**Product**

A radio-controlled, petrol-electric tracked mower for steep banks.

**Who needs it and why**

- Road, rail and dyke contractors now cut banks with hand-held tools. People slip, and the work is slow.
- The operator should stand on safe ground and steer, set the cut and stop the machine from there.

**Targets**

- Cutting width: 550 mm
- Cutting height: 20 to 160 mm, changed by radio
- Slope: 50 degrees in every direction
- Travel: at least 3.5 km/h on the level
- Electrical rating: 24 V, 2,100 W for travel and height setting
- Radio range: 150 m; the machine must stop if the signal is lost
- A working day on petrol, without mains charging

**Limits**

- At most 1,050 mm wide, 1,050 mm long and 650 mm high, for gates and vans
- Mass: 156 kg, our planned rating for loading ramps
- Someone may lean on the covers with 400 N while refuelling
- The cutting unit takes bumps of 800 N
- Wet grass, dust and showers
- Blade guarding to ISO 5395

**Business**

- 800 machines a year
- Factory cost: 3,000 euros or less, to sell below the imported machines with dealer support
- Dealers must be able to reach fuel, blade and batteries with ordinary hand tools

**Who makes it**

- We are a sheet-metal and welding shop. Castings come from a local foundry.
- There is no money for press tools or plastic moulds.
- Frames are welded by hand, one jig at a time.

# The design

**What a 50 degree bank asks for**

I plan on about 171 kg, a weight of 1,680 N. Straight up a 50 degree bank the tracks must pull 1,680 x sin 50 = 1,290 N before rolling losses. Standing still there needs a grip coefficient of tan 50 = 1.19, which only lugs biting into turf can give.

Tipping matters as much. I estimate the centre of gravity 284 mm up and 51 mm behind the middle rollers. Across the slope, the track centres stand 393 mm to each side, so it tips at atan(393/284) = 54 degrees.

**The engine rides on the deck**

An electric blade motor would let the engine stay on the frame. At 80 percent each for generator and motor, however, only 2.6 of the engine's 4.1 kW would reach the grass. A vertical-shaft engine with the blade on its crankshaft avoids that loss.

The cut moves by 170 mm. With the engine on the frame, the blade shaft would need a sliding joint of that length, so the engine goes up and down with the deck. A mechanical drive to the tracks would then have to follow the same movement. Cables can do it with a loose loop, so the tracks get electric gearmotors.

**Where the watts come from**

Two 1,000 W track motors and two 50 W actuators make the 2,100 W. A belt from the crankshaft turns a 1,500 W generator at 3,000 x 100/56 = 5,360 rpm. The batteries cover the peaks.

Lithium batteries would be lighter. The cost aim decides for two 12 V, 20 Ah lead-acid ones at 5.8 kg each, and the mass target suffers for it. At full output the generator takes 1,500/314 = 4.8 N m from the engine's 12 N m, before losses, so the blade slows sooner in thick growth.

**Width, from the blade outwards**

The blade tips sweep 550 mm. The deck round them is 568 mm wide and passes between frame doublers 582 mm apart. The frame is 600 mm wide, and 150 mm tracks on 786 mm centres bring the total to 936 mm. Narrower tracks would save width but raise the ground pressure, which is now 1,680 N/(2 x 0.15 x 0.605 m) = 9 kPa.

**Pulling the tracks**

Each sprocket has 12 teeth at 60 mm pitch, so its pitch radius is 115 mm. A gearmotor rated at 85 N m pulls 740 N, and the pair 1,480 N, against the 1,290 N above. At 93 rpm the machine travels 12 x 0.06 x 93 = 67 m/min, or 4.0 km/h. The brakes on the motors close without power.

I take 2,100 N on a sprocket at peak torque. It acts about 98 mm from the middle of the doubled frame wall and bends it with 205 N m. A 5 mm motor plate therefore doubles the 4 mm side plate and ties it to the rail, the rear tube and the bulkhead.

The wheels run on two sealed 6204 bearings each. Under 2,000 N at the rear idler, the bored 20 mm axle sees 24 N m and about 31 MPa. The front idler slides 67 mm on two screws, which gives slack to lever the endless track on.

**Lifting 40 kg level**

Four equal 180 mm arms carry the deck, linked by tie rods, so it stays level. With the arms horizontal, an estimated 400 N needs 72 N m. The actuators act 57 mm from the pivot there, so each pushes 630 N. Fully lowered, that distance is 42 mm. If the slope puts the whole 72 N m on the arms there, each needs 860 N. An 800 N bump on top of the deck's 400 N puts 1,200 x 180/(2 x 57) = 1,890 N on each with the deck raised, and up to 1,200 x 180/(2 x 42) = 2,570 N with it low on a steep bank.

Half of that, at a lever of about 10 mm, bends the 8 mm pins with 12.9 N m. This gives 256 MPa, and their cold-drawn steel yields at about 400. The 6 mm lugs bear 1,285/(6 x 8) = 27 MPa. Actuators of 1,500 N would fall 1,070 N short, so they are rated at 3,000 N. At 3 mm/s they take 24 s for the whole range, and their screws lock themselves.

Their 72 mm stroke turns the arms through 70.6 degrees, which moves the cut from 180 down to 10 mm. The rear arms are bowed to pass under the track motors.

**Keeping the blade covered**

The deck's steel front lip reaches 3 mm below the cut. A slit rubber flap lets stalks through, and a toothed rubber skirt closes the rear. The blade's middle is stepped up 10 mm, so no bolt head hangs below the cutting edge. A solenoid holds the engine's flywheel brake off. Without power the brake closes and its switch earths the ignition.

**Steel the shop can cut and fold**

At 800 a year, with no press tools, the frame, deck and covers are mostly laser-cut S235 sheet, folded and welded. Thickness follows the job: 4 mm for side plates and track beams, 3 mm for the deck, 2 mm for the covers. Folded edges and 6 mm ribs stiffen the hood where people lean on it. The ribs also hold the cover threads, so every side bolt goes in from outside.

Wheels and sprockets are sand-cast ductile iron with 3 degrees of draft. Only bores, hub faces and the wheel treads are turned. Pins, bushes, fork ends, bearings, tracks, gearmotors and actuators are bought. Rubber and foam are cut on steel-rule dies, which cost little.

**Cables, air and radio**

Drivers, relays and fuses sit on a bulkhead behind the engine bay. A fan blows air past the sealed drivers and out through the tail floor. Engine cables leave through grommets and hang in a loop that pays out as the deck sinks. The covers are steel, so one aerial stands in the open bay and one hangs under the tail.

**Building and servicing it**

The coated frame takes wheels, gearmotors and lift cranks first. The deck comes up from below with its generator fitted, and the tie rods and actuators are pinned on. The engine is lowered onto it, then belt, guard and blade follow. Tracks, most of the electrics and the covers come last. With the deck raised, the fuel cap is reached through the open bay, and the starter handle just ahead of it, under the hood's edge. The blade is reached from below, and the batteries by unbolting the tail cover.

For the blade the machine has to be lifted, and nobody may work under it while it hangs. A hoist takes it by four eyes welded to the side plates, 136 mm before and behind the centre of gravity, and sets its tracks on two trestles. Each dealer is to get the pair, 500 mm high and tied together at the floor. The covers stay on for the lift, as they brace the side plates. If two eyes carry everything on a sling slanting at 45 degrees, each is pulled inward with 840 N, 25 mm above its weld. That gives 840 x 25/240 = 88 MPa in its 40 x 6 mm section.

**Check against the brief**

- **Cutting width:** met, 550 mm over the blade tips.
- **Cutting height:** met, 10 to 180 mm on a hard floor against 20 to 160. The deck does not float over bumps.
- **Slope:** missed uphill. Nose up it tips at atan(236/284) = 40 degrees, partly because the batteries sit in the tail. A tilt sensor ends a climb at 30 degrees. Across and nose down, the tipping angles are 54 and 52 degrees, a thin margin. For 50 degrees both ways the idlers must stand well over 2 x 284 x tan 50 = 677 mm apart, not 605, with the weight midway, and the tracks wider apart. The margin, and the frame's strength with the sprockets further out, have to be worked out before the tilt sensor may let it climb to 50. Grip and engine lubrication at 50 degrees are to be tested. First the engine's maker must confirm its sump and float carburettor for that angle, or another engine must be chosen.
- **Speed:** met by calculation, 4.0 km/h against 3.5.
- **Electrical rating:** met, 24 V and 2,100 W, but only with the batteries helping the generator.
- **Day on petrol:** to be tested, since it depends on the average load.
- **Radio:** the set is rated at 200 m and has a failsafe. Range in place and stopping are to be tested.
- **Size:** met, 936 mm wide, 949 mm long with the deck down, and 600 mm high over the lifting eyes, within 1,050, 1,050 and 650 mm.
- **Mass:** missed, about 171 kg against 156. Steel and lead-acid batteries keep the cost down and the mass up. Lithium batteries and thinner sheet must take off these 15 kg and what the other changes add, at a cost to be worked out. Whether the sheet then still bears the cover and deck loads, and the batteries the motors' peaks, has to be checked.
- **Cover and deck loads:** open. By calculation the actuators' 3,000 N covers the 2,570 N on each, but only if both share the bump. One in line with the hangers of one side could put up to (200 + 800) x 180/42 = 4,290 N on the nearer actuator. What the cross bar passes over has to be worked out, and bar, pins or actuators strengthened to suit. The rest is to be tested.
- **Weather and ISO 5395:** to be tested, once the control board, now bare in the fan's air, has a sealed case.
- **Hand-tool access:** met for fuel through the open bay, with the deck raised, and for batteries by a bolted cover. Open for the blade, as it takes a hoist to set the machine on its trestles. There the cut stands 500 + 180 = 680 mm above the floor, and spanners undo the blade's three bolts. The buyer has to be asked whether dealers' hoists may be counted on.
- **Cost:** not costed, so 3,000 euros isn't shown. Parts and shop hours have to be added up before release. Folded sheet, small castings and standard bought units serve it, but lithium batteries will add to it.
- **Volume:** 800 a year suits laser, brake and sand casting. Whether hand welding, one jig at a time, keeps up with about 16 frames a week has to be timed.

The longer and wider track base, the lighter batteries and sheet, the board's case, the lift's strengthening and the trestles aren't in the model that follows yet, and I won't release it before they are.

design.py (build123d, millimetres) builds the pieces and their assembly, and ends with product, the parts list, where each made piece names the folder of its shop programs. Its other words: bodies: what moves as one, the first standing still; joins: how the copies of a body hold; joints: a tree, each at 0 in the pose drawn; stops: copies that meet at the end of a range; loops: pins that close a linkage; couples: gears, screws, belts and cables; cables: drawn only; order: each copy with the way it comes from, and how far; show: about six seconds of the product at work; yearly: how many are made in a year; spec: the ratings, loads, sizes and flows of such a product; drives: what moves each axis; tools: tool points with their payload. Part 1 of 3:

FILE: design.py
"""Radio-controlled tracked slope mower, petrol-electric, 550 mm cut. The nose points to -y, the left side is +x."""
import math

from build123d import *


SIDES = (1, -1)  # left, right
UP = (Align.CENTER, Align.CENTER, Align.MIN)
DOWN = (Align.CENTER, Align.CENTER, Align.MAX)
CLEAR = {3: 3.4, 4: 4.5, 5: 5.5, 6: 6.6, 8: 9, 10: 11, 12: 13}  # clearance holes by thread
PITCH = {3: 0.5, 4: 0.7, 5: 0.8, 6: 1, 8: 1.25, 10: 1.5, 12: 1.75}
PLAY = 0.6  # end play each side of a pivot, for the scatter of welding and coating

# Body. Outlines are (y, z) or (y, z, corner radius).
HALF, PLATE_T, COVER_T = 300, 4, 2
INNER = HALF - PLATE_T
COVER_HALF, HOOD_LIP = INNER - 0.4, 20  # the covers drop in between the side plates
NOSE_Y, TAIL_Y, TOP_Z = -466, 466, 565
NOSE_TOP, ARCH, CREASE = (NOSE_Y, 451), (-315, 541), (-140, TOP_Z)
ARCH_R, NOSE_LOW_Z = 780, 275
BAY_FRONT, BAY_REAR = 23, 272
PANEL_TOP, PANEL_LOW = (414, TOP_Z), (TAIL_Y, 513)
TAIL_LOW_Z, SKIRT_Z, TOP_FLANGE = 290, 140, 30
SIDE_OUTLINE = [(NOSE_Y, 255, 14), (*NOSE_TOP, 4), (*ARCH, ARCH_R), (*CREASE, 4), (*PANEL_TOP, 4), (*PANEL_LOW, 4),
                (TAIL_Y, TAIL_LOW_Z - 2, 10), (345, 276, 8), (268, SKIRT_Z, 8), (-318, SKIRT_Z, 8), (-370, 242, 4)]
FRONT_WINDOW = [(-437, 322, 10), (-437, 431, 10), (-304, 510, 700), (-138, 533, 100), (-98, 533, 8), (-76, 384, 4), (-90, 378, 4), (-90, 322, 3)]
REAR_WINDOW = [(-72, 533, 8), (125, 533, 6), (33, 358, 12), (-46, 356, 8)]
SPARE_HOLES = [(66, 541), (216, 541)]
HOOD_SCREWS = [(-453, 290), (-412, 468), (-218, 537), (7, 552)]
TAIL_SCREWS = [(369, 552), (431, 529), (453, 445), (453, 340)]
RIB_T, RIB_W = 6, 22  # ribs inside the covers take their screws
HOOD_PEGS, PEG_H, PEG_TOP, PEG_FOOT, PEG_PLAY = [(-453, 280), (-85, 547)], 12, 7, 13, 0.3  # the middle of each peg's top
VENT_PITCH, VENT_FIRST = 50, 40  # along the hood, from its crease
SLOT_X, SLOT_W, SLOT_L, SLOT_SKEW = 98, 23, 28, 22
CHEVRON_HALF, CHEVRON_L, CHEVRON_SKEW, CHEVRON_LAST = 31, 18, 21, (182, 35)
CLIP_X, CLIP_D = 262, 5
CLIPS = [(-CLIP_X, -94), (-CLIP_X, 72), (-CLIP_X, 300), (0, 300)]  # across, and along the hood from its crease
LAMP_X, LAMP_Z, LAMP_L, LAMP_H, LAMP_SCREWS, LAMP_T = 193, 370, 114, 29, 100, 5
RATING_AT, RATING_SIZE = (385, 478), (118, 68, 1)
STOP_X, KEY_X, BUTTONS_X, SOCKET_X = 250, 168, (86, 4, -78, -160), -240  # switch panel
LIP_Z, LIP_SCREW_Z = 543, 552
POST_AT, POST_W, POST_LEAN = (-75, 465), 26, 8.4  # where the cable tie goes round the window post
EYES, EYE_T, EYE_W, EYE_D, EYE_TOP, EYE_LOW = [(-85, 582), (187, 582)], 6, 40, 14, 18, -47  # for lifting, evenly about the centre of gravity

# Frame members
RAIL, RAIL_WALL, RAIL_Z, RAIL_FRONT, RAIL_REAR = 50, 3, 297, -440, 76
RAIL_IN, RAIL_LOW, RAIL_TOP = INNER - RAIL, RAIL_Z - RAIL / 2, RAIL_Z + RAIL / 2
TUBE, TUBE_WALL = 40, 2
FRONT_TUBE, REAR_TUBE = (-416, RAIL_Z), (305, TAIL_LOW_Z - TUBE / 2)
BOX_T, BOX_Y, BOX_TOP, BOX_REAR, BOX_LIP = 2, BAY_REAR + COVER_T, 560, 461, 25
GROMMETS = [(240, 532), (-240, 532), (95, 408), (-40, 408), (-75, 408)]  # (x, z) in the bulkhead
MOTOR_GROMMETS = [(245, 481), (-245, 481)]
GROMMET, MOTOR_GROMMET, AERIAL_GROMMET = (20, 15), (30, 24), (8, 3)  # hole and bore
AERIAL_SLOT, AERIAL_HOLE, CLINCH_HOLE, STANDOFF_D, STANDOFF_L = (-159, 491), (0, 445), 5.4, 4.2, 10
MOUNT_T, MOUNT_LOW, MOUNT_TOP = 5, 144, 435
MOUNT_X = INNER - MOUNT_T
STAY_W, GUSSET_Y = 70, -50
STAYS_Y = (-225, GUSSET_Y)
BEAM_PADS_Y = (*STAYS_Y, 115, 230)  # at the stays and the motor plate

# Running gear
TRACK_X, TRACK_W, LINKS, LINK_PITCH = 393, 150, 32, 60
CORD, BAND_T, EDGE_T, LUG_H, GUIDE_H = 11, 14, 9, 12, 22  # the cords lie CORD outside the running face
WHEEL_D, WHEEL_W, HUB_D, HUB_W, WEB_T, RIM_T = 140, 22, 62, 44, 8, 10
AXLE_Z = WHEEL_D / 2 + BAND_T + LUG_H
WHEELS_Y = FRONT_Y, MID_Y, REAR_Y = (-318, 0, 287)
SPROCKET, TEETH = (139, 303), 12
SPROCKET_R = TEETH * LINK_PITCH / (2 * math.pi) - CORD
TOOTH_H, TOOTH_W, TOOTH_ROOT, TOOTH_TIP = 9, 12, 22, 9
SPROCKET_HUB_D, SPROCKET_HUB = 52, (-33, 11)
SPOKE_W, SPOKE_T, OPENING_R = 26, 12, (38, 82)
CAST_DRAFT = 3
BEARING_D, BEARING_BORE, BEARING_W, BEARING_GAP, SHOULDER_D = 47, 20, 14, 8, 41  # bearing 6204
BEARING_SEAT_D = BEARING_D - 0.02  # N7, as the outer ring turns
CIRCLIP_T, CIRCLIP_GROOVE = 1.75, (49.5, 1.85)  # DIN 472
FORK_GAP, SPACER_D, AXLE_THREAD = 70, 26, 20
SPACER_L = (FORK_GAP - BEARING_GAP) / 2 - BEARING_W
BEAM_X, BEAM_TOP, BEAM_LOW = TRACK_X + FORK_GAP / 2 + PLATE_T, 152, 54
BEAM_FRONT, BEAM_REAR, BEAM_NOSE, BEAM_HEEL, BEAM_SLOT = -265, 272, -352, 312, 36  # the top ends clear of a sagging track's guide teeth
TENSION_SLOT = (-334, -219)
LUG_T, LUG_W, LUG_OUT, STUD_OUT, STUD_L, LUG_Y = 6, 48, 36, 19, 156, -181
BRACKET_T, BRACKET_FRONT, BRACKET_REAR = 3, -14, 50  # from the front axle
NUT12_H = 10.8
TENSION_TRAVEL = (LUG_Y - LUG_T / 2 - NUT12_H) - (FRONT_Y + BRACKET_REAR + LUG_T)
GUSSET, CHEEK_IN, BEAM_PAD_T = (32, 26), TRACK_X - FORK_GAP / 2 - PLATE_T, BEAM_TOP - PLATE_T - SKIRT_Z

# Gearmotor
MOTOR_AT, GEARBOX_R, GEARBOX_T, MOTOR_R, BOSS_R, NECK_R, GEARBOX_BOLT_R = (180, 370), 55, 45, 50, 46, 28, 44
MOTOR_OFFSET = math.dist(MOTOR_AT, SPROCKET)
MOTOR_ANGLE = math.degrees(math.atan2(MOTOR_AT[1] - SPROCKET[1], MOTOR_AT[0] - SPROCKET[0]))
GEARBOX_BOLT_ANGLES = (75, 150, -150, -75)  # from the line to the motor
DRIVE_SHAFT_D, DRIVE_KEY = 25, (8, 7, 36, 4)  # DIN 6885: width, height, length, depth in the shaft
DRIVE_SEAT = TRACK_X + SPROCKET_HUB[0] - MOUNT_X  # gearbox face to the sprocket's hub
SPROCKET_HUB_L = SPROCKET_HUB[1] - SPROCKET_HUB[0]

# Deck lift
PIVOT_Z, PIVOTS_Y, ARM, ARM_BOW = 300, (-315, 60), 180, (120, -12)  # arms and rear pivot
TIE_EYE, ROD_EYE, BAR_AT = (-90, 98), (-30, 56), (-83, 54)  # from a pivot
CRANK_T, CHEEK_T, BAR_D, BAR_WALL = 8, 6, 22, 2.5
PIVOT_D, BUSH_D, BUSH_FLANGE, TIE_PIN_D, ROD_PIN_D, PIN_PLAY = 12, 14, 1, 10, 8, 0.2
CRANK_X = RAIL_IN - PLAY - BUSH_FLANGE - CRANK_T / 2
CRANK_IN = CRANK_X - CRANK_T / 2
CHEEK_X = INNER - 1 - CHEEK_T / 2
HANGER_PIN_D, HANGER_BUSH_D, SLEEVE_L, SLEEVE_FLANGE = 14, 16, 10.5, (22, 1.5)
THRUST_T, WASHER12_T, WASHER10_T, WASHER8_T = 1.5, 6, 2, 4
HANGER_X = CRANK_IN - (SLEEVE_L + BUSH_FLANGE) / 2
ROD_BOSS_D, ROD_BOSS_L = 20, 22
ACTUATOR_PIN, ACTUATOR_EYE_W, ACTUATOR_STROKE = (-80, 367), 26, 72  # from one limit switch to the other
ACTUATOR_X = INNER - LUG_T - 0.5 - ACTUATOR_EYE_W / 2
ROD_PIN = (PIVOTS_Y[0] + ROD_EYE[0], PIVOT_Z + ROD_EYE[1])
ACTUATOR_OPEN = math.dist(ROD_PIN, ACTUATOR_PIN)
ACTUATOR_CLOSED = ACTUATOR_OPEN - ACTUATOR_STROKE
FORK_W, FORK_THROAT, FORK_REACH = 20, 40, 60  # fork end DIN 71752 10 x 40
TIE_ROD_L = 285

# Deck, engine and generator
CUT_Z, BLADE_T, BLADE_R, BLADE_W, BLADE_EDGE, BEVEL = 180, 4, 273, 50, 110, 25
WING, WING_ANGLE, BEVEL_W, LAND = 24, 25, 8, 0.4
BLADE_STEP, BLADE_RAMP = 10, (60, 90)  # its middle is raised, so that the bolts' heads stay above the cut
BLADE_SEAT_Z = CUT_Z + BLADE_STEP
DECK_T, DECK_TOP, DECK_LOW, DECK_HALF, DECK_FRONT, DECK_REAR = 3, 238, 174, 284, -350, 385
FRONT_LIP_Z, REAR_LIP_Z, WALL_CORNERS = CUT_Z - 3, 204, (12, 40)  # the front lip ends 3 under the cut, as ISO 5395 asks
SKIRT_T, SKIRT_HALF, STRIP_W, SKIRT_SCREWS, SKIRT_SCREW_Z = 4, 276, 22, (-240, -80, 80, 240), 216
FLAP_HEM_Z, SKIRT_ROOT_Z, SKIRT_HEM_Z = 157, 165, 135
ENGINE_Y, DOUBLER_T, DOUBLER = -40, 5, (120, -110, 135)  # half width, front and rear from the crankshaft
ENGINE_Z = DECK_TOP + DOUBLER_T
ENGINE_FOOT = [(101.5 * math.cos(math.radians(a)), 101.5 * math.sin(math.radians(a))) for a in (90, 210, 330)]  # 8 in bolt circle
CRANKSHAFT_D, CRANKSHAFT_L, CRANK_SHOULDER, CRANK_KEY = 22.225, 46, 8, (4.76, 4.76, 34, 2.6)  # 7/8 x 1 13/16 in shaft, 3/16 in key
CRANK_BORE = 22.25  # pulley and adapter slide on by hand
CRANK_BOLT_D, CRANK_BOLT_PITCH = 9.525, 1.058  # 3/8-24 UNF
BELT_Z, BELT_W, BELT_H, BELT_OVER, BELT_CENTRES = 219, 9.7, 8, 2, 220  # section XPZ
PULLEY_W, PULLEY_D, GROOVE_DEPTH, GROOVE_ANGLE = 16, (100, 56), 11, 36
PULLEY_HUB = ((40, 24), (32, 26))  # diameter and length in all
PULLEY_Z = BELT_Z - PULLEY_W / 2
ADAPTER_D, ADAPTER_FLANGE, ADAPTER_HUB_D, BLADE_BOLT_X = 80, 8, 40, 29
ADAPTER_L = PULLEY_Z - BLADE_SEAT_Z - BLADE_T
GENERATOR_Y, GENERATOR_R, GENERATOR_H, GENERATOR_EAR, EAR_T, BELT_ADJUST = ENGINE_Y + BELT_CENTRES, 55, 120, 72, 10, 20
GENERATOR_SHAFT_D, GENERATOR_KEY, SET_SCREW_Z = 15, (5, 5, 20, 3), 20.5
GUARD_HALF, GUARD_DEPTH, GUARD_FLANGE, GUARD_Y, GUARD_GAP = 60, 30, 24, (-62, 268), 0.4
GUARD_SCREWS = [(s * 73, y) for s in SIDES for y in (65, 120)]  # from the crankshaft
SOLENOID_AT, SOLENOID_D, SOLENOID_L, SOLENOID_FOOT = (-172, 30), 50, 100, 38  # releases the flywheel brake; from the crankshaft
SOLENOID_BOLTS = [(SOLENOID_AT[0] + s * SOLENOID_FOOT, SOLENOID_AT[1]) for s in SIDES]

# Electrics in the tail; places on the bulkhead are (x, z)
BATTERY, BATTERY_X, BATTERY_Y, BATTERY_PLAY = (181, 77, 167), 128, 410, 0.75  # each side, for a case 1 oversize
PAD, PAD_SQUEEZED = (170, 70, 6), 4
STRAP_W, STRAP_FOOT, STRAP_GAP = 25, 26, 20  # its feet stand on spacers
STRAP_HOLE = BATTERY[0] / 2 + BATTERY_PLAY + COVER_T + 15
BOARD_AT, BOARD, BOARD_HOLES, BOARD_SPACER = (0, 485), (170, 100, 1.6), (80, 90), STANDOFF_L - BOX_T
FOOT_T = 3
UNITS = {  # place, width, height, depth, distance between the two screws
    "Motor driver": ([(195, 345), (-195, 345)], 130, 76, 44, 146),
    "Contactor": ([(150, 440)], 44, 48, 52, 60),
    "Fuse holder": ([(150, 515)], 60, 28, 26, 76),
    "Control fuse": ([(140, 482)], 40, 20, 20, 56),
    "Charge fuse": ([(165, 400)], 40, 20, 20, 56),
    "Earth bar": ([(-147, 461)], 84, 24, 14, 100),
    "Starter solenoid": ([(-150, 425)], 38, 38, 44, 54),
    "Receiver": ([(-150, 530)], 46, 26, 16, 60),
    "Regulator": ([(0, 478)], 100, 70, 34, 116),  # on the bulkhead's front, in the open bay
}
UNIT_SCREWS = [(x + s * unit[4] / 2, z) for name, unit in UNITS.items() if name != "Regulator" for x, z in unit[0] for s in SIDES]
REGULATOR_AT = UNITS["Regulator"][0][0]
REGULATOR_SCREWS = [(REGULATOR_AT[0] + s * UNITS["Regulator"][4] / 2, REGULATOR_AT[1]) for s in SIDES]
FAN_AT, FAN_SIDE, FAN_T, FAN_FLANGE, FAN_PITCH, FAN_BORE, FAN_HUB = (0, 345), 80, 25, 4, 71.5, 76.4, 35
FAN_SCREWS = [(FAN_AT[0] + a * FAN_PITCH / 2, FAN_AT[1] + b * FAN_PITCH / 2) for a in SIDES for b in SIDES]
LAMP_SOCKET_AT, LAMP_SOCKET_OUT = (-272, 510), 10
POWER_PLUG, LAMP_PLUG, PLUG_THREAD, SOCKET_H = (20, 23, 45), (12, 20, 46), 8, 10  # thread, grip and length
PLUGS = {  # sockets on the control board, from its middle
    "actuators": (-62, 39), "panel": (-22, 39), "lamps": (16, 39), "receiver": (36, 39), "starter": (62, 39),
    "supply": (-67, -39), "charger": (-50, -39), "contactor": (-31, -39), "left driver": (-14, -39), "fan": (11, -39), "right driver": (25, -39), "engine": (58, -39),
}
POWER_WAYS = {"supply": 2, "actuators": 3, "charger": 4, "engine": 5}  # JST VH, each with a peg beside its first pin
SOCKET_PEGS = [(PLUGS[name][0] - (ways - 1) * 3.96 / 2 - 0.75, PLUGS[name][1] + 1.7) for name, ways in POWER_WAYS.items()]
BOARD_SCREWS = [(BOARD_AT[0] + a * BOARD_HOLES[0], BOARD_AT[1] + b * BOARD_HOLES[1] / 2) for a in (1, 0, -1) for b in SIDES]
BOX_FACE, BOX_FLOOR = BOX_Y + BOX_T, TAIL_LOW_Z + BOX_T


def polar(r, angle, centre=(0, 0)):
    return centre[0] + r * math.cos(math.radians(angle)), centre[1] + r * math.sin(math.radians(angle))


def outline(corners):
    """The face inside corners (u, v) or (u, v, radius)."""
    ends, edges = [], []
    for before, corner, after in zip(corners[-1:] + corners[:-1], corners, corners[1:] + corners[:1]):
        p, r = Vector(*corner[:2]), corner[2] if len(corner) > 2 else 0
        a, b = (Vector(*before[:2]) - p).normalized(), (Vector(*after[:2]) - p).normalized()
        half = math.radians(a.get_angle(b)) / 2
        ends.append((p + a * (r / math.tan(half)), p + b * (r / math.tan(half))))
        if r:
            edges.append(Edge.make_three_point_arc(ends[-1][0], p + (a + b).normalized() * (r / math.sin(half) - r), ends[-1][1]))
    edges += [Edge.make_line(a[1], b[0]) for a, b in zip(ends, ends[1:] + ends[:1]) if (a[1] - b[0]).length > 1e-6]
    face = Face(Wire.combine(edges)[0])
    return face if face.normal_at().Z > 0 else -face


def shifted(corners, by):
    """An open line of corners, moved square to its right; the radii stay concentric."""
    ways = [(Vector(*b[:2]) - Vector(*a[:2])).normalized() for a, b in zip(corners, corners[1:])]
    out = []
    for corner, a, b in zip(corners, ways[:1] + ways, ways + ways[-1:]):
        p = Vector(*corner[:2]) + Vector(a.Y + b.Y, -a.X - b.X) * (by / (1 + a.dot(b)))
        out.append((p.X, p.Y, max(corner[2] + math.copysign(by, a.cross(b).Z), 2) if len(corner) > 2 else 0))
    return out


def folded(corners, thickness):
    """The section of a folded sheet: corners follow one face, and the metal lies to their right."""
    return outline(corners + shifted(corners, thickness)[::-1])


def band_edges(circles):
    """The arcs and straights of a band laid clockwise round circles (u, v, radius)."""
    normals = [math.degrees(math.atan2(b[1] - a[1], b[0] - a[0]) + math.acos((a[2] - b[2]) / math.dist(a[:2], b[:2]))) for a, b in zip(circles, circles[1:] + circles[:1])]
    edges = []
    for c, nxt, come, go in zip(circles, circles[1:] + circles[:1], normals[-1:] + normals[:-1], normals):
        edges.append(Edge.make_three_point_arc(*(polar(c[2], a, c) for a in (come, come - (come - go) % 360 / 2, go))))
        edges.append(Edge.make_line(polar(c[2], go, c), polar(nxt[2], go, nxt)))
    return edges


def round_circles(circles):
    """The face inside such a band."""
    face = Face(Wire(band_edges(circles)))
    return face if face.normal_at().Z > 0 else -face


def facing(point, way, across=None):
    """The place at point whose z axis runs that way."""
    return Location(Plane(origin=point, z_dir=way, x_dir=across))


def sideways(side, x, y, z, way=1, turn=0):
    """A place on the left or right whose z axis points outward (way = 1) or inward; its x axis is turned up from +y."""
    return facing((side * x, y, z), (side * way, 0, 0), (0, *polar(1, turn)))


def keyway_size(bore, key):
    """Width (D10) and reach from the axis of a hub's keyway."""
    return key[0] + 0.06, bore / 2 + key[1] - key[3] + 0.3


def keyway(bore, key):
    """A hub's keyway as a face, toward +x."""
    width, top = keyway_size(bore, key)
    return outline([(0, -width / 2), (top, -width / 2), (top, width / 2), (0, width / 2)])


HOOD_LINE = [(NOSE_Y, NOSE_LOW_Z), (*NOSE_TOP, 2 * COVER_T), (*ARCH, ARCH_R), (*CREASE, 2 * COVER_T), (BAY_FRONT, TOP_Z, 2 * COVER_T), (BAY_FRONT, TOP_Z - HOOD_LIP)]
TAIL_LINE = [(BAY_REAR, LIP_Z), (BAY_REAR, TOP_Z, 2 * COVER_T), (*PANEL_TOP, 2 * COVER_T), (*PANEL_LOW, 2 * COVER_T), (TAIL_Y, TAIL_LOW_Z)]
GEARBOX_BOLTS = [polar(GEARBOX_BOLT_R, MOTOR_ANGLE + a, SPROCKET) for a in GEARBOX_BOLT_ANGLES]


def on_hood(x, run):
    """The place on the hood's skin, run forward of its crease; z points out of it and y forward."""
    if run < 0:
        return facing((x, CREASE[0] - run, TOP_Z), (0, 0, 1), (-1, 0, 0))
    upper, lower = (math.atan2(b[1] - a[1], b[0] - a[0]) for a, b in ((ARCH, CREASE), (NOSE_TOP, ARCH)))
    flat = math.dist(ARCH, CREASE) - ARCH_R * math.tan((lower - upper) / 2)
    centre = polar(ARCH_R, math.degrees(upper) - 90, polar(-flat, math.degrees(upper), CREASE))
    normal = 90 + math.degrees(upper + (run - flat) / ARCH_R)
    return facing((x, *polar(ARCH_R, normal, centre)), (0, *polar(1, normal)), (-1, 0, 0))


def on_panel(x):
    """The place on the switch panel's middle line; z points out of it."""
    return facing((x, (PANEL_TOP[0] + PANEL_LOW[0]) / 2, (PANEL_TOP[1] + PANEL_LOW[1]) / 2), (0, 1, 1), (1, 0, 0))


def on_bulkhead(x, z, out=0):
    """The place on the bulkhead's rear face; z points to the tail and y up."""
    return facing((x, BOX_FACE + out, z), (0, 1, 0), (-1, 0, 0))


def in_bay(x, z, out=0):
    """The place on the bulkhead's front face; z points to the nose and y up."""
    return facing((x, BOX_Y - out, z), (0, -1, 0), (1, 0, 0))


# ---------------------------------------------------------------- frame

def gearbox_holes():
    """The opening for a gearbox's boss, the pilot for its neck, and its bolts' holes."""
    with BuildSketch() as holes:
        with Locations(*GEARBOX_BOLTS):
            Circle(CLEAR[8] / 2)
        with Locations(MOTOR_AT):
            Circle(BOSS_R + 6)
        with Locations(Location(SPROCKET, MOTOR_ANGLE)):  # behind the sprocket
            Circle(NECK_R + 0.3)
            Rectangle(MOTOR_OFFSET, 36, align=(Align.MIN, Align.CENTER))
    return holes.sketch


def make_side_plate_left():
    """Origin on the outer face, at floor level."""
    holes = gearbox_holes()
    bend, relief = 2 * PLATE_T, PLATE_T
    front, rear = BAY_FRONT + relief, BAY_REAR - relief
    with BuildPart() as plate:
        with BuildSketch(Plane.YZ):
            add(outline(SIDE_OUTLINE))
            add([outline(FRONT_WINDOW), outline(REAR_WINDOW)], mode=Mode.SUBTRACT)
            with Locations(((front + rear) / 2, TOP_Z)):
                Rectangle(BAY_REAR - BAY_FRONT, 2 * (bend + 1), mode=Mode.SUBTRACT)
            with Locations((front - relief / 2, TOP_Z - bend - 1), (rear + relief / 2, TOP_Z - bend - 1)):
                Circle(relief / 2, mode=Mode.SUBTRACT)
            with Locations(*HOOD_SCREWS, *TAIL_SCREWS, *SPARE_HOLES):
                Circle(CLEAR[6] / 2, mode=Mode.SUBTRACT)
            add(holes, mode=Mode.SUBTRACT)
            with Locations(*[(y, PIVOT_Z) for y in PIVOTS_Y]):
                Circle((PIVOT_D + 2 * PIN_PLAY) / 2, mode=Mode.SUBTRACT)
            with Locations(ACTUATOR_PIN):
                Circle((ROD_PIN_D + 2 * PIN_PLAY) / 2, mode=Mode.SUBTRACT)
        extrude(amount=-PLATE_T)
        with BuildSketch(Plane.XZ.offset(-rear)):
            add(folded([(-TOP_FLANGE, LIP_Z), (-TOP_FLANGE, TOP_Z, bend), (0, TOP_Z, bend), (0, TOP_Z - bend - 1)], PLATE_T))
        extrude(amount=rear - front)
    return plate.part


def make_side_plate_right():
    with BuildPart() as plate:
        add(make_side_plate_left().mirror(Plane.YZ))
    return plate.part


def make_motor_plate():
    """Doubles the side plate against the track's pull, from the beam to the rail, the rear tube and the bulkhead"""
    holes, y, z = gearbox_holes(), REAR_TUBE[0] - TUBE / 2, REAR_TUBE[1] - TUBE / 2
    with BuildPart() as plate:
        with BuildSketch(Plane.YZ):
            add(outline([(RAIL_REAR, MOUNT_LOW, 8), (RAIL_REAR, 380, 20), (130, MOUNT_TOP, 20), (BOX_Y, MOUNT_TOP, 4), (BOX_Y, TAIL_LOW_Z),
                         (y, TAIL_LOW_Z - 10), (y, z), (y + TUBE - 4, z, 2), (BOX_Y - 12, MOUNT_LOW, 8)]))
            add(holes, mode=Mode.SUBTRACT)
        extrude(amount=MOUNT_T / 2, both=True)
    return plate.part


def make_beam_stay():
    """Doubles the side plate from the beam up to the rail. Origin in the middle of its top edge"""
    with BuildPart() as stay:
        with BuildSketch(Plane.YZ):
            RectangleRounded(STAY_W, RAIL_LOW - MOUNT_LOW, 6, align=(Align.CENTER, Align.MAX))
        extrude(amount=MOUNT_T / 2, both=True)
    return stay.part


def make_beam_pad():
    """Doubles the beam's top between side plate and cheek"""
    with BuildPart() as pad:
        with BuildSketch():
            Rectangle(CHEEK_IN - HALF, STAY_W)
        extrude(amount=-BEAM_PAD_T)
    return pad.part


def beam_face(top):
    """The outline of a beam's flange up to top, with the holes and the slot of the axle bolts."""
    with BuildSketch() as face:
        add(outline([(BEAM_FRONT, top), (BEAM_FRONT, top - 4), (BEAM_NOSE + 14, top - 16, 22), (BEAM_NOSE, AXLE_Z, 40), (BEAM_NOSE + 14, BEAM_LOW, 22),
                     (BEAM_HEEL - 12, BEAM_LOW, 22), (BEAM_HEEL, AXLE_Z, 50), (BEAM_HEEL - 16, top - 16, 22), (BEAM_REAR, top - 4), (BEAM_REAR, top)]))
        with Locations((MID_Y, AXLE_Z), (REAR_Y, AXLE_Z)):
            Circle(CLEAR[8] / 2, mode=Mode.SUBTRACT)
        with Locations((sum(TENSION_SLOT) / 2, AXLE_Z)):
            SlotCenterToCenter(TENSION_SLOT[1] - TENSION_SLOT[0], CLEAR[8], mode=Mode.SUBTRACT)
    return face.sketch


def make_track_beam_left():
    """Origin on the side plate's outer face, at floor level."""
    out, middle, bend = BEAM_X - HALF, TRACK_X - HALF, 2 * PLATE_T
    flange = beam_face(BEAM_TOP - bend)
    with BuildPart() as beam:
        with BuildSketch(Plane.XZ.offset(-BEAM_REAR)):
            add(folded([(0, BEAM_TOP), (out, BEAM_TOP, bend), (out, BEAM_TOP - bend)], PLATE_T))
        extrude(amount=BEAM_REAR - BEAM_FRONT)
        with BuildSketch(Plane.YZ.offset(out)):
            add(flange)
        extrude(amount=-PLATE_T)
        with BuildSketch(Plane.XY.offset(BEAM_TOP)):
            for y, length in ((FRONT_Y, 2 * 135), (MID_Y, 156), (REAR_Y, 2 * 118)):
                with Locations((middle, y)):
                    RectangleRounded(BEAM_SLOT, length, 12)
        extrude(amount=-PLATE_T, mode=Mode.SUBTRACT)
    return beam.part


def make_track_beam_right():
    with BuildPart() as beam:
        add(make_track_beam_left().mirror(Plane.YZ))
    return beam.part


def make_beam_cheek():
    """Carries the inner ends of the axles"""
    face = beam_face(BEAM_TOP - PLATE_T)
    with BuildPart() as cheek:
        with BuildSketch(Plane.YZ):
            add(face)
        extrude(amount=PLATE_T / 2, both=True)
    return cheek.part


def make_gusset():
    a, b = GUSSET
    with BuildPart() as gusset:
        with BuildSketch():
            add(outline([(0, 0), (a, 0), (a, 4), (4, b), (0, b)]))
        extrude(amount=PLATE_T / 2, both=True)
    return gusset.part


def make_tension_lug():
    """One stands on the beam or its cheek, one closes the tension bracket. Origin in the stud's hole; +x points away from the beam."""
    with BuildPart() as lug:
        with BuildSketch():
            add(outline([(-STUD_OUT, -LUG_W / 2), (LUG_OUT - STUD_OUT, -LUG_W / 2, 4), (LUG_OUT - STUD_OUT, LUG_W / 2, 4), (-STUD_OUT, LUG_W / 2)]))
            Circle(12.4 / 2, mode=Mode.SUBTRACT)
        extrude(amount=LUG_T / 2, both=True)
    return lug.part


def make_tension_bracket():
    """Origin in the axle bolt's hole, on the face that lies on the beam; +x points to the tail."""
    half, bend = LUG_W / 2, 2 * BRACKET_T
    with BuildPart() as bracket:
        with BuildSketch(Plane.YZ.offset(BRACKET_FRONT)):
            add(folded([(half, LUG_OUT - 2), (half, 0, bend), (-half, 0, bend), (-half, LUG_OUT - 2)], BRACKET_T))
        extrude(amount=BRACKET_REAR - BRACKET_FRONT)
        with BuildSketch(Plane.XZ):
            Polygon((BRACKET_FRONT, 14), (BRACKET_REAR - 10, LUG_OUT - 2), (BRACKET_FRONT, LUG_OUT - 2), align=None)
        extrude(amount=half, both=True, mode=Mode.SUBTRACT)
        Hole(CLEAR[8] / 2)
    return bracket.part


def box_tube(size, wall):
    with BuildSketch() as section:
        RectangleRounded(size, size, 2 * wall)
        RectangleRounded(size - 2 * wall, size - 2 * wall, wall, mode=Mode.SUBTRACT)
    return section.sketch


def make_rail():
    """Along y, with the holes of both lift pivots."""
    section = box_tube(RAIL, RAIL_WALL)
    with BuildPart() as rail:
        with BuildSketch(Plane.XZ.offset(-RAIL_REAR)):
            add(section)
        extrude(amount=RAIL_REAR - RAIL_FRONT)
        with BuildSketch(Plane.YZ):
            with Locations(*[(y, PIVOT_Z - RAIL_Z) for y in PIVOTS_Y]):
                Circle((PIVOT_D + PIN_PLAY) / 2)
        extrude(amount=RAIL, both=True, mode=Mode.SUBTRACT)
    return rail.part


def cross_tube(half):
    section = box_tube(TUBE, TUBE_WALL)
    with BuildPart() as tube:
        with BuildSketch(Plane.YZ):
            add(section)
        extrude(amount=half, both=True)
        Hole(3, TUBE)  # vent and drain
    return tube.part


def make_front_tube():
    return cross_tube(RAIL_IN)


def make_rear_tube():
    return cross_tube(INNER)


def make_actuator_lug():
    """Origin in the pin's hole."""
    foot = RAIL_TOP - ACTUATOR_PIN[1]
    with BuildPart() as lug:
        with BuildSketch(Plane.YZ):
            add(outline([(-10, foot), (-10, 12, 8), (14, 12, 12), (68, foot + 6), (68, foot)]))
            Circle((ROD_PIN_D + 2 * PIN_PLAY) / 2, mode=Mode.SUBTRACT)
        extrude(amount=LUG_T / 2, both=True)
    return lug.part


def make_lifting_eye():
    """Stands on the side plate's outer face. Origin in the shackle's hole"""
    with BuildPart() as eye:
        with BuildSketch(Plane.YZ):
            add(outline([(-EYE_W / 2, EYE_LOW), (EYE_W / 2, EYE_LOW), (EYE_W / 2, EYE_TOP, 16), (-EYE_W / 2, EYE_TOP, 16)]))
            Circle(EYE_D / 2, mode=Mode.SUBTRACT)
        extrude(amount=EYE_T / 2, both=True)
    return eye.part


def make_tail_box():
    """Bulkhead and battery floor in one sheet; the lip behind the batteries carries them across to the side plates"""
    with BuildPart() as box:
        with BuildSketch(Plane.YZ):
            add(folded([(BOX_REAR, TAIL_LOW_Z + BOX_LIP), (BOX_REAR, TAIL_LOW_Z, 2 * BOX_T), (BOX_Y, TAIL_LOW_Z, 2 * BOX_T), (BOX_Y, BOX_TOP)], BOX_T))
        extrude(amount=INNER, both=True)
        with BuildSketch(Plane.XZ.offset(-BOX_FACE)):
            with Locations(*GROMMETS):
                Circle(GROMMET[0] / 2)
            with Locations(*MOTOR_GROMMETS):
                Circle(MOTOR_GROMMET[0] / 2)
            with Locations(LAMP_SOCKET_AT):
                Circle(16.4 / 2)
            for up in range(-32, 33, 8):  # the fan's grille
                with Locations((FAN_AT[0], FAN_AT[1] + up)):
                    SlotOverall(round(math.sqrt(FAN_BORE ** 2 - 4 * up ** 2)), 5)
            with Locations(*FAN_SCREWS):
                Circle(CLEAR[4] / 2)
            with Locations(AERIAL_SLOT):
                SlotOverall(26, 8, rotation=90)
            with Locations(*UNIT_SCREWS, *REGULATOR_SCREWS, (0, LIP_SCREW_Z)):  # for self-clinching nuts M4
                Circle(CLINCH_HOLE / 2)
            with Locations(*BOARD_SCREWS):  # for self-clinching standoffs M3
                Circle(STANDOFF_D / 2)
        extrude(amount=BOX_T, mode=Mode.SUBTRACT)
        with BuildSketch(Plane.XY.offset(TAIL_LOW_Z)):
            with Locations(*[(s * BATTERY_X + e * STRAP_HOLE, BATTERY_Y) for s in SIDES for e in SIDES]):
                Circle(CLEAR[6] / 2)
            with Locations(*[(x, 342) for x, _ in UNITS["Motor driver"][0]]), GridLocations(58, 12, 3, 3):  # the fan's air leaves past the drivers' fins
                SlotOverall(50, 6)
            with Locations(AERIAL_HOLE):
                Circle(AERIAL_GROMMET[0] / 2)
        extrude(amount=BOX_T, mode=Mode.SUBTRACT)
    return box.part


# ---------------------------------------------------------------- covers

def hood_vents():
    """Each vent's corners (across, along the hood from its crease)."""
    vents = []
    for k in range(4):
        run = VENT_FIRST + k * VENT_PITCH
        for s in SIDES:
            vents.append([(s * SLOT_X, run), (s * (SLOT_X + SLOT_W), run + SLOT_SKEW), (s * (SLOT_X + SLOT_W), run + SLOT_SKEW + SLOT_L), (s * SLOT_X, run + SLOT_L)])
        tip, length = CHEVRON_LAST if k == 3 else (run + 3, CHEVRON_L)
        wing = tip + CHEVRON_SKEW
        vents.append([(0, tip), (CHEVRON_HALF, wing), (CHEVRON_HALF, wing + length), (0, tip + length), (-CHEVRON_HALF, wing + length), (-CHEVRON_HALF, wing)])
    return vents


def make_hood():
    with BuildPart() as hood:
        with BuildSketch(Plane.YZ):
            add(folded(HOOD_LINE, COVER_T))
        extrude(amount=COVER_HALF, both=True)
        for vent in hood_vents():
            middle = (min(run for _, run in vent) + max(run for _, run in vent)) / 2
            with BuildSketch(Plane(on_hood(0, middle))):
                add(outline([(x, run - middle) for x, run in vent]))
            extrude(amount=3 * COVER_T, both=True, mode=Mode.SUBTRACT)
        with Locations(*[on_hood(*clip) for clip in CLIPS]):
            Cylinder(CLIP_D / 2, 4 * COVER_T, mode=Mode.SUBTRACT)
        with BuildSketch(Plane.XZ.offset(-NOSE_Y)):
            with Locations((LAMP_X, LAMP_Z), (-LAMP_X, LAMP_Z)):
                Circle(5)  # the lamp's lead
                with GridLocations(LAMP_SCREWS, 0, 2, 1):
                    Circle(CLEAR[4] / 2)
        extrude(amount=-COVER_T, mode=Mode.SUBTRACT)
    return hood.part


def make_tail_cover():
    with BuildPart() as cover:
        with BuildSketch(Plane.YZ):
            add(folded(TAIL_LINE, COVER_T))
        extrude(amount=COVER_HALF, both=True)
        with Locations(*[on_panel(x) for x in (KEY_X, *BUTTONS_X)]):
            Cylinder(16.4 / 2, 4 * COVER_T, mode=Mode.SUBTRACT)
        with Locations(on_panel(STOP_X), on_panel(SOCKET_X)):
            Cylinder(22.4 / 2, 4 * COVER_T, mode=Mode.SUBTRACT)
        with Locations(facing((0, BAY_REAR, LIP_SCREW_Z), (0, 1, 0))):  # wide, as it lies across a bend from the ribs
            Cylinder(CLEAR[5] / 2, 4 * COVER_T, mode=Mode.SUBTRACT)
    return cover.part


def peg_face(play=0):
    """A hood peg, hanging from the middle of its top, or with play at its flanks the notch for it."""
    top, foot = PEG_TOP / 2 + play, PEG_FOOT / 2 + play
    return outline([(top, 0, 2), (-top, 0, 2), (-foot, -PEG_H, 1), (foot, -PEG_H, 1)])


def make_hood_peg():
    """The hood's ribs sit on four of these, with its threads behind the side plates' holes"""
    with BuildPart() as peg:
        with BuildSketch(Plane.YZ):
            add(peg_face())
        extrude(amount=RIB_T / 2, both=True)
    return peg.part


def cover_rib(line, screws, pegs=()):
    """Holds a cover's shape and has its M6 threads"""
    inside = shifted(line, COVER_T)
    with BuildPart() as rib:
        with BuildSketch(Plane.YZ):
            add(outline(inside + shifted(line, COVER_T + RIB_W)[::-1]))
            with Locations(*screws):
                Circle(6 / 2, mode=Mode.SUBTRACT)
            for at in pegs:
                add(Pos(at) * peg_face(PEG_PLAY), mode=Mode.SUBTRACT)
        extrude(amount=RIB_T / 2, both=True)
    return rib.part


def make_hood_rib():
    return cover_rib([*HOOD_LINE[:-2], (BAY_FRONT - 5, TOP_Z)], HOOD_SCREWS, HOOD_PEGS)


def make_tail_rib():
    return cover_rib([(TAIL_SCREWS[0][0] - 20, TOP_Z), *TAIL_LINE[2:-1], (TAIL_Y, TAIL_SCREWS[-1][1] - 20)], TAIL_SCREWS)


def make_rating_plate():
    with BuildPart() as plate:
        with BuildSketch():
            RectangleRounded(*RATING_SIZE[:2], 3)
        extrude(amount=RATING_SIZE[2])
    return plate.part


# ---------------------------------------------------------------- running gear

def track_circles(out):
    """Front idler, sprocket and rear idler, with radii that reach so far past the track's running face."""
    return [(FRONT_Y, AXLE_Z, WHEEL_D / 2 + out), (*SPROCKET, SPROCKET_R + out), (REAR_Y, AXLE_Z, WHEEL_D / 2 + out)]


def link_places(phase):
    """Each link's place on the cords; x runs along the track and z out of it. At phase 0 the first lies on top of the sprocket."""
    cords = Wire(band_edges(track_circles(CORD)))
    first = cords.param_at_point((SPROCKET[0], SPROCKET[1] + SPROCKET_R + CORD, 0))
    stations = [(first + (k + phase) / LINKS) % 1 for k in range(LINKS)]
    return [facing((0, p.X, p.Y), (0, -t.Y, t.X), (0, t.X, t.Y)) for p, t in ((cords @ u, cords % u) for u in stations)]


def make_track():
    """Endless rubber track as it lies on the wheels. Origin in its middle plane, at floor level."""
    skin, half = BAND_T - CORD, TRACK_W / 2 - 0.5
    lug = [(-11, 11), (11, 11), (13, 32), (19, 46), (19, half), (0, half), (-2, 54), (-10, 46), (-11, 39), (-26, 37), (-26, 17), (-11, 16)]
    pockets, cores = link_places(0), link_places(0.5)
    with BuildPart() as core:
        for s in SIDES:  # tread lugs
            with BuildSketch(Plane.XY.offset(skin - 5)):
                add(outline([(u, s * v) for u, v in lug]))
            with BuildSketch(Plane.XY.offset(skin + LUG_H)):
                add(outline([(u, s * v) for u, v, _ in shifted(lug[-1:] + lug + lug[:1], -3.5)[1:-1]]))
            loft(ruled=True)
        for s in SIDES:  # guide teeth each side of the wheels
            with BuildSketch(Plane.XY.offset(3 - CORD)):
                with Locations((0, s * 21)):
                    Rectangle(28, 16)
            with BuildSketch(Plane.XY.offset(-CORD - GUIDE_H)):
                with Locations((0, s * 22)):
                    Rectangle(10, 8)
            loft()
        with Locations((0, 0, skin - 2)):  # pad over the steel core
            Box(22, 14, 4, align=UP)
    with BuildPart() as track:
        for width, inner in ((TRACK_W, BAND_T - EDGE_T), (TRACK_W - 50, 0)):
            with BuildSketch(Plane.YZ):
                add(round_circles(track_circles(BAND_T)))
                add(round_circles(track_circles(inner)), mode=Mode.SUBTRACT)
            extrude(amount=width / 2, both=True)
        with Locations(*cores):
            add(core.part)
        with BuildSketch(Plane.YZ):  # the lugs' tops follow the band
            add(round_circles(track_circles(BAND_T + LUG_H + 10)))
            add(round_circles(track_circles(BAND_T + LUG_H - 0.01)), mode=Mode.SUBTRACT)
        extrude(amount=TRACK_W, both=True, mode=Mode.SUBTRACT)
        with Locations(*[place * Pos(0, s * 46, skin - 2) for place in pockets for s in SIDES]):
            Box(12, 10, 6, align=UP)
        with Locations(*[place * Pos(0, 0, TOOTH_H + 1 - CORD) for place in pockets]):  # pockets for the sprocket's teeth
            Box(TOOTH_ROOT + 2, TOOTH_W + 3, TOOTH_H + 4, align=DOWN, mode=Mode.SUBTRACT)
    return track.part


def wheel_section(stock=0):
    """Half of a wheel's section as (radius, z); stock stands on the faces that are turned."""
    lean = math.tan(math.radians(CAST_DRAFT))
    hub, rim, tread = HUB_D / 2, WHEEL_D / 2 - RIM_T, WHEEL_D / 2 + stock
    face, side = HUB_W / 2 + stock, WHEEL_W / 2
    upper = [(hub, face), (hub + (face - WEB_T / 2) * lean, WEB_T / 2, 4), (rim - 1, WEB_T / 2, 3), (rim, side, 1.5)]
    upper += [(tread - side * lean, side, 3), (tread, 0)] if stock else [(tread, side, 6)]
    return upper + [(r, -z, *rest) for r, z, *rest in upper[::-1] if z]


def make_wheel():
    """Axis z; the bearings go in from +z."""
    seat, bore = BEARING_W + BEARING_GAP / 2, BEARING_SEAT_D / 2
    with BuildPart() as wheel:
        with BuildSketch(Plane.XZ):
            add(outline([(SHOULDER_D / 2, -HUB_W / 2), (SHOULDER_D / 2, -seat), (bore, -seat), (bore, seat), (CIRCLIP_GROOVE[0] / 2, seat),
                         (CIRCLIP_GROOVE[0] / 2, seat + CIRCLIP_GROOVE[1]), (bore, seat + CIRCLIP_GROOVE[1]), (bore, HUB_W / 2 - 0.5), (bore + 0.5, HUB_W / 2), *wheel_section()]))
        revolve(axis=Axis.Z)
    return wheel.part


def sprocket_blank(stock=0):
    """The sprocket as cast, parted in its middle plane; stock stands on the hub's faces."""
    lean = math.tan(math.radians(CAST_DRAFT))
    hub, rim, side, web = SPROCKET_HUB_D / 2, OPENING_R[1] + 6, WHEEL_W / 2, SPOKE_T / 2
    low, high = SPROCKET_HUB[0] - stock, SPROCKET_HUB[1] + stock
    with BuildSketch() as openings:
        Circle(OPENING_R[1])
        Circle(OPENING_R[0], mode=Mode.SUBTRACT)
        with PolarLocations(0, 2, 30, 180):
            Rectangle(2 * SPROCKET_R, SPOKE_W, mode=Mode.SUBTRACT)
        fillet(openings.vertices(), 8)
    with BuildPart() as half:
        Cone(SPROCKET_R, SPROCKET_R - side * lean, side, align=UP)
        with BuildSketch():
            with PolarLocations(SPROCKET_R, TEETH):
                add(outline([(-4, -TOOTH_ROOT / 2 - 2), (TOOTH_H, -TOOTH_TIP / 2, 3), (TOOTH_H, TOOTH_TIP / 2, 3), (-4, TOOTH_ROOT / 2 + 2)]))
        extrude(amount=TOOTH_W / 2, taper=CAST_DRAFT)
        tread = half.faces().filter_by(GeomType.CONE).sort_by(SortBy.AREA)[-1]
        fillet([e for e in tread.edges() if 0.1 < (e @ 0.5).Z < TOOTH_W / 2 + 0.1 and e.geom_type != GeomType.LINE], 2)
        with BuildSketch(Plane.XZ):  # the dish between hub and rim
            add(outline([(0, web), (rim - 1, web, 2.5), (rim, side, 1.5), (rim + 3, side), (rim + 3, side + 1), (0, side + 1)]))
        revolve(axis=Axis.Z, mode=Mode.SUBTRACT)
        fillet(half.faces().sort_by(Axis.Z)[-1].outer_wire().edges(), 2)
    with BuildPart() as blank:
        add([half.part, half.part.mirror(Plane.XY)])
        with BuildSketch(Plane.XZ):
            add(outline([(0, low), (0, high), (hub, high), (hub + 1, web, 3), (hub + 6, web), (hub + 6, -web), (hub + 1, -web, 3), (hub, low)]))
        revolve(axis=Axis.Z)
        with BuildSketch():
            add(openings.sketch)
        extrude(amount=web + 1, both=True, taper=-CAST_DRAFT, mode=Mode.SUBTRACT)
    return blank.part


def make_sprocket():
    """Axis z, which points outward; the keyway and one tooth lie toward +x."""
    blank = sprocket_blank()
    with BuildPart() as sprocket:
        add(blank)
        Cylinder(DRIVE_SHAFT_D / 2, 2 * SPROCKET_HUB_L, mode=Mode.SUBTRACT)
        with Locations((0, 0, SPROCKET_HUB[0])):
            Cone(DRIVE_SHAFT_D / 2 + 0.5, DRIVE_SHAFT_D / 2, 0.5, align=UP, mode=Mode.SUBTRACT)
        extrude(keyway(DRIVE_SHAFT_D, DRIVE_KEY), SPROCKET_HUB_L, both=True, mode=Mode.SUBTRACT)
    return sprocket.part


AXLE_L, AXLE_SEAT_D = FORK_GAP - 0.5, BEARING_BORE - 0.02


def make_axle():
    """From its collar's face along z, tapped M8 at both ends"""
    r, collar, core = AXLE_SEAT_D / 2, SPACER_D / 2, (8 - 1.2) / 2
    with BuildPart() as axle:
        with BuildSketch(Plane.XZ):
            Polygon((4, 0), (collar - 0.5, 0), (collar, 0.5), (collar, SPACER_L), (r, SPACER_L), (r, AXLE_L - 1), (r - 1, AXLE_L), (4, AXLE_L),
                    (4, AXLE_L - AXLE_THREAD), (core, AXLE_L - AXLE_THREAD), (core, AXLE_THREAD), (4, AXLE_THREAD), align=None)
        revolve(axis=Axis.Z)
    return axle.part


def sleeve(outside, bore, length):
    with BuildPart() as ring:
        Cylinder(outside / 2, length, align=UP)
        chamfer(ring.edges().filter_by(GeomType.CIRCLE), 0.3)
        Cylinder(bore / 2, length, align=UP, mode=Mode.SUBTRACT)
    return ring.part


SPACER_BORE, SLEEVE_D, SLEEVE_BORE = 20.2, HANGER_PIN_D - 0.06, 8.2


def make_axle_spacer():
    return sleeve(SPACER_D, SPACER_BORE, SPACER_L)


def make_bearing_spacer():
    return sleeve(SPACER_D, SPACER_BORE, BEARING_GAP)


# ---------------------------------------------------------------- deck lift

HUB_EYE, ARM_EYE = (0, 0, 18), (ARM, 0, 14)


def crank(limbs, holes):
    """A bell crank about its pivot: the deck arm points to the tail, the lever up and forward."""
    with BuildPart() as part:
        with BuildSketch(Plane.YZ):
            for circles in limbs:
                add(round_circles(circles))
            Circle(BUSH_D / 2, mode=Mode.SUBTRACT)
            for at, d in (((ARM, 0), 8), (TIE_EYE, TIE_PIN_D + PIN_PLAY), *holes):  # the arm's hole is tapped M8
                with Locations(at):
                    Circle(d / 2, mode=Mode.SUBTRACT)
        extrude(amount=CRANK_T / 2, both=True)
    return part.part


def make_front_crank():
    return crank([[HUB_EYE, ARM_EYE], [HUB_EYE, (*BAR_AT, 19), (*ROD_EYE, 12)], [(*BAR_AT, 19), (*TIE_EYE, 12)]], [(ROD_EYE, ROD_PIN_D + PIN_PLAY), (BAR_AT, BAR_D + 0.4)])


def make_rear_crank():
    """Its arm is bowed to pass under the track motor."""
    return crank([[HUB_EYE, (*ARM_BOW, 15)], [(*ARM_BOW, 15), ARM_EYE], [HUB_EYE, (*TIE_EYE, 12)]], [])


def make_lever_cheek():
    """Holds the outer end of the actuator's pin. Origin on the front pivot."""
    with BuildPart() as cheek:
        with BuildSketch(Plane.YZ):
            add(outline([(-19, 30, 3), (-19, 67, 9), (-40, 67, 6), (-83, 77, 4), (-101, 66, 4), (-101, 42, 4), (-89, 30, 4)]))
            with Locations(ROD_EYE):
                Circle((ROD_PIN_D + PIN_PLAY) / 2, mode=Mode.SUBTRACT)
        extrude(amount=CHEEK_T / 2, both=True)
    return cheek.part


BAR_HALF = CHEEK_X - CHEEK_T / 2


def make_cross_bar():
    with BuildPart() as bar:
        with BuildSketch(Plane.YZ):
            Circle(BAR_D / 2)
            Circle(BAR_D / 2 - BAR_WALL, mode=Mode.SUBTRACT)
        extrude(amount=BAR_HALF, both=True)
        Hole(2, BAR_D)  # vent
    return bar.part


def make_hanger():
    """Origin in its bush"""
    foot = DECK_TOP - PIVOT_Z
    with BuildPart() as hanger:
        with BuildSketch(Plane.YZ):
            add(outline([(-26, foot), (-15, 17, 14), (15, 17, 14), (26, foot)]))
            Circle(HANGER_BUSH_D / 2, mode=Mode.SUBTRACT)
        extrude(amount=CRANK_T / 2, both=True)
    return hanger.part


def make_hanger_sleeve():
    """Clamped to the crank; the hanger's bush turns on it, and its flange keeps the hanger on"""
    with BuildPart() as part:
        Cylinder(SLEEVE_D / 2, SLEEVE_L, align=UP)
        chamfer(part.edges().sort_by(Axis.Z)[-1], 0.3)
        Cylinder(SLEEVE_FLANGE[0] / 2, SLEEVE_FLANGE[1], align=DOWN)
        Hole(SLEEVE_BORE / 2)
    return part.part


def make_rod_boss():
    """Welded to the front crank; it carries the actuator's pin close to the rod's eye"""
    return sleeve(ROD_BOSS_D, ROD_PIN_D + PIN_PLAY, ROD_BOSS_L)

# ---------------------------------------------------------------- deck

def make_deck():
    """Origin on the crankshaft's axis, in the deck's top face"""
    bend, low = 2 * DECK_T, DECK_LOW - DECK_TOP
    front, rear = DECK_FRONT - ENGINE_Y, DECK_REAR - ENGINE_Y
    with BuildPart() as deck:
        with BuildSketch(Plane.XZ.offset(bend + 2 - rear)):
            add(folded([(-DECK_HALF, low), (-DECK_HALF, 0, bend), (DECK_HALF, 0, bend), (DECK_HALF, low)], DECK_T))
        extrude(amount=rear - front - 2 * (bend + 2))
        for end, radius in zip((0, -1), WALL_CORNERS):  # the walls are the deck's skids
            fillet(deck.edges().filter_by(Axis.X).group_by(Axis.Z)[0].group_by(Axis.Y)[end], radius)
        with BuildSketch(Plane.YZ):
            add(folded([(front, FRONT_LIP_Z - DECK_TOP), (front, 0, bend), (rear, 0, bend), (rear, REAR_LIP_Z - DECK_TOP)], DECK_T))
        extrude(amount=SKIRT_HALF, both=True)
        with BuildSketch():
            Circle(30)
            with Locations(*ENGINE_FOOT):
                Circle(CLEAR[8] / 2)
            with Locations(*GUARD_SCREWS):
                Circle(CLEAR[5] / 2)
            with Locations(*SOLENOID_BOLTS):
                Circle(CLEAR[6] / 2)
            with Locations((0, BELT_CENTRES)):
                SlotCenterToCenter(BELT_ADJUST, 38, rotation=90)
                with GridLocations(2 * GENERATOR_EAR, 0, 2, 1):
                    SlotCenterToCenter(BELT_ADJUST, CLEAR[8], rotation=90)
        extrude(amount=-DECK_T, mode=Mode.SUBTRACT)
        with BuildSketch(Plane.XZ):
            with Locations(*[(x, SKIRT_SCREW_Z - DECK_TOP) for x in SKIRT_SCREWS]):
                Circle(CLEAR[6] / 2)
        extrude(amount=rear, both=True, mode=Mode.SUBTRACT)
    return deck.part


def make_engine_plate():
    """Doubles the deck under the engine"""
    half, front, rear = DOUBLER
    with BuildPart() as plate:
        with BuildSketch():
            add(outline([(-half, front, 30), (half, front, 30), (half, rear, 30), (-half, rear, 30)]))
            Circle(30, mode=Mode.SUBTRACT)
            with Locations(*ENGINE_FOOT):
                Circle(CLEAR[8] / 2, mode=Mode.SUBTRACT)
            with Locations(*GUARD_SCREWS):  # tapped M5
                Circle(5 / 2, mode=Mode.SUBTRACT)
        extrude(amount=DOUBLER_T)
    return plate.part


def make_belt_guard():
    """A folded pan that shuts the belt off from the blade. Origin on the crankshaft's axis, in the deck's underside"""
    r, t, out, (front, rear) = COVER_T, COVER_T, GUARD_HALF + GUARD_FLANGE, GUARD_Y
    first, last = GUARD_SCREWS[0][1] - 20, GUARD_SCREWS[1][1] + 20
    inside, floor, rim = GUARD_HALF - t, t - GUARD_DEPTH, -GUARD_GAP
    with BuildPart() as guard:
        with BuildSketch(Plane.XZ.offset(r + t - rear)):  # side walls
            add(folded([(-inside, rim), (-inside, floor, r), (inside, floor, r), (inside, rim)], t))
        extrude(amount=rear - front - 2 * (r + t))
        with BuildSketch(Plane.YZ):  # end walls
            add(folded([(front + t, rim), (front + t, floor, r), (rear - t, floor, r), (rear - t, rim)], t))
        extrude(amount=inside - r, both=True)
        with BuildSketch(Plane.XY.offset(rim)):  # above the bends the walls close the corners
            with Locations((0, (front + rear) / 2)):
                with GridLocations(2 * inside + t, 0, 2, 1):
                    Rectangle(t, rear - front)
                with GridLocations(0, rear - front - t, 1, 2):
                    Rectangle(2 * (inside - GUARD_GAP), t)
        extrude(amount=floor + r + 1 - rim)
        with Locations((0, (first + last) / 2, 0)):  # reliefs beside the flanges
            Box(2 * out, last - first + 2 * t, r + t + 1, align=DOWN, mode=Mode.SUBTRACT)
        with BuildSketch(Plane.XZ.offset(-last)):
            add(folded([(-out, 0), (-inside, 0, r + t), (-inside, floor, r), (inside, floor, r), (inside, 0, r + t), (out, 0)], t))
        extrude(amount=last - first)
        Hole(ADAPTER_HUB_D / 2 + 2, GUARD_DEPTH)
        with Locations(*GUARD_SCREWS):
            Hole(CLEAR[5] / 2 + 0.25, t)
    return guard.part


def make_skirt_strip():
    """Clamps a rubber skirt to the deck"""
    with BuildPart() as strip:
        with BuildSketch():
            RectangleRounded(2 * SKIRT_HALF, STRIP_W, 4)
            with Locations(*[(x, 0) for x in SKIRT_SCREWS]):
                Circle(CLEAR[6] / 2, mode=Mode.SUBTRACT)
        extrude(amount=COVER_T)
    return strip.part


SKIRT_TOP = 14  # from the row of screws


def flap_corners():
    hem, root = FLAP_HEM_Z - SKIRT_SCREW_Z, FRONT_LIP_Z + 3 - SKIRT_SCREW_Z
    corners = [(SKIRT_HALF, hem), (SKIRT_HALF, SKIRT_TOP), (-SKIRT_HALF, SKIRT_TOP), (-SKIRT_HALF, hem)]
    for k in range(1, 8):
        x = SKIRT_HALF * (k / 4 - 1)
        corners += [(x - 2, hem), (x - 2, root), (x + 2, root), (x + 2, hem)]
    return corners


def skirt_corners():
    hem, root, pitch = SKIRT_HEM_Z - SKIRT_SCREW_Z, SKIRT_ROOT_Z - SKIRT_SCREW_Z, SKIRT_HALF / 12
    corners = [(SKIRT_HALF, root), (SKIRT_HALF, SKIRT_TOP), (-SKIRT_HALF, SKIRT_TOP), (-SKIRT_HALF, root)]
    for k in range(24):
        x = -SKIRT_HALF + (k + 0.5) * pitch
        corners += [(x - 3, hem), (x + 3, hem)] + [(x + pitch / 2 + e, root) for e in (-2, 2) if k < 23]
    return corners


def skirt(corners):
    with BuildPart() as rubber:
        with BuildSketch():
            add(outline(corners))
            with Locations(*[(x, 0) for x in SKIRT_SCREWS]):
                Circle(CLEAR[6] / 2, mode=Mode.SUBTRACT)
        extrude(amount=SKIRT_T)
    return rubber.part


def make_front_flap():
    """Slit below the steel lip, so that stalks can pass; its tabs are too short to reach the blade"""
    return skirt(flap_corners())


def make_rear_skirt():
    """Closed to below the cut, and toothed from there on; it trails on the ground at a low cut"""
    return skirt(skirt_corners())


def pulley_profile(k):
    """The outside of the crank (0) or generator (1) pulley as (radius, z), with a groove for a belt of section XPZ"""
    rim, (hub_d, length), mid = PULLEY_D[k] / 2 + BELT_OVER, PULLEY_HUB[k], PULLEY_W / 2
    floor = BELT_W / 2 - GROOVE_DEPTH * math.tan(math.radians(GROOVE_ANGLE / 2))
    return [(rim - 0.5, 0), (rim, 0.5), (rim, mid - BELT_W / 2), (rim - GROOVE_DEPTH, mid - floor), (rim - GROOVE_DEPTH, mid + floor), (rim, mid + BELT_W / 2),
            (rim, PULLEY_W - 0.5), (rim - 0.5, PULLEY_W), (hub_d / 2, PULLEY_W), (hub_d / 2, length - 0.5), (hub_d / 2 - 0.5, length)]


def keyed_hub(profile, bore, key):
    length = profile[-1][1]
    with BuildPart() as hub:
        with BuildSketch(Plane.XZ):
            Polygon((bore / 2, 0), *profile, (bore / 2 + 0.5, length), (bore / 2, length - 0.5), align=None)
        revolve(axis=Axis.Z)
        extrude(keyway(bore, key), length, mode=Mode.SUBTRACT)
    return hub.part


def make_crank_pulley():
    return keyed_hub(pulley_profile(0), CRANK_BORE, CRANK_KEY)


def make_generator_pulley():
    hub = keyed_hub(pulley_profile(1), GENERATOR_SHAFT_D, GENERATOR_KEY)
    with BuildPart() as pulley:
        add(hub)
        with Locations(facing((0, 0, SET_SCREW_Z), (-1, 0, 0))):  # M6 set screw, opposite the key
            Cylinder(3, PULLEY_HUB[1][0], align=UP, mode=Mode.SUBTRACT)
    return pulley.part


ADAPTER_PROFILE = [(ADAPTER_D / 2 - 0.5, 0), (ADAPTER_D / 2, 0.5), (ADAPTER_D / 2, ADAPTER_FLANGE - 0.5), (ADAPTER_D / 2 - 0.5, ADAPTER_FLANGE),
                   (ADAPTER_HUB_D / 2, ADAPTER_FLANGE), (ADAPTER_HUB_D / 2, ADAPTER_L - 0.5), (ADAPTER_HUB_D / 2 - 0.5, ADAPTER_L)]


def make_blade_adapter():
    hub = keyed_hub(ADAPTER_PROFILE, CRANK_BORE, CRANK_KEY)
    with BuildPart() as adapter:
        add(hub)
        with Locations((0, BLADE_BOLT_X), (0, -BLADE_BOLT_X)):  # tapped M8
            Cylinder(4, ADAPTER_FLANGE, align=UP, mode=Mode.SUBTRACT)
    return adapter.part


BLADE_LEAD = -BLADE_W / 2 - BEVEL_W
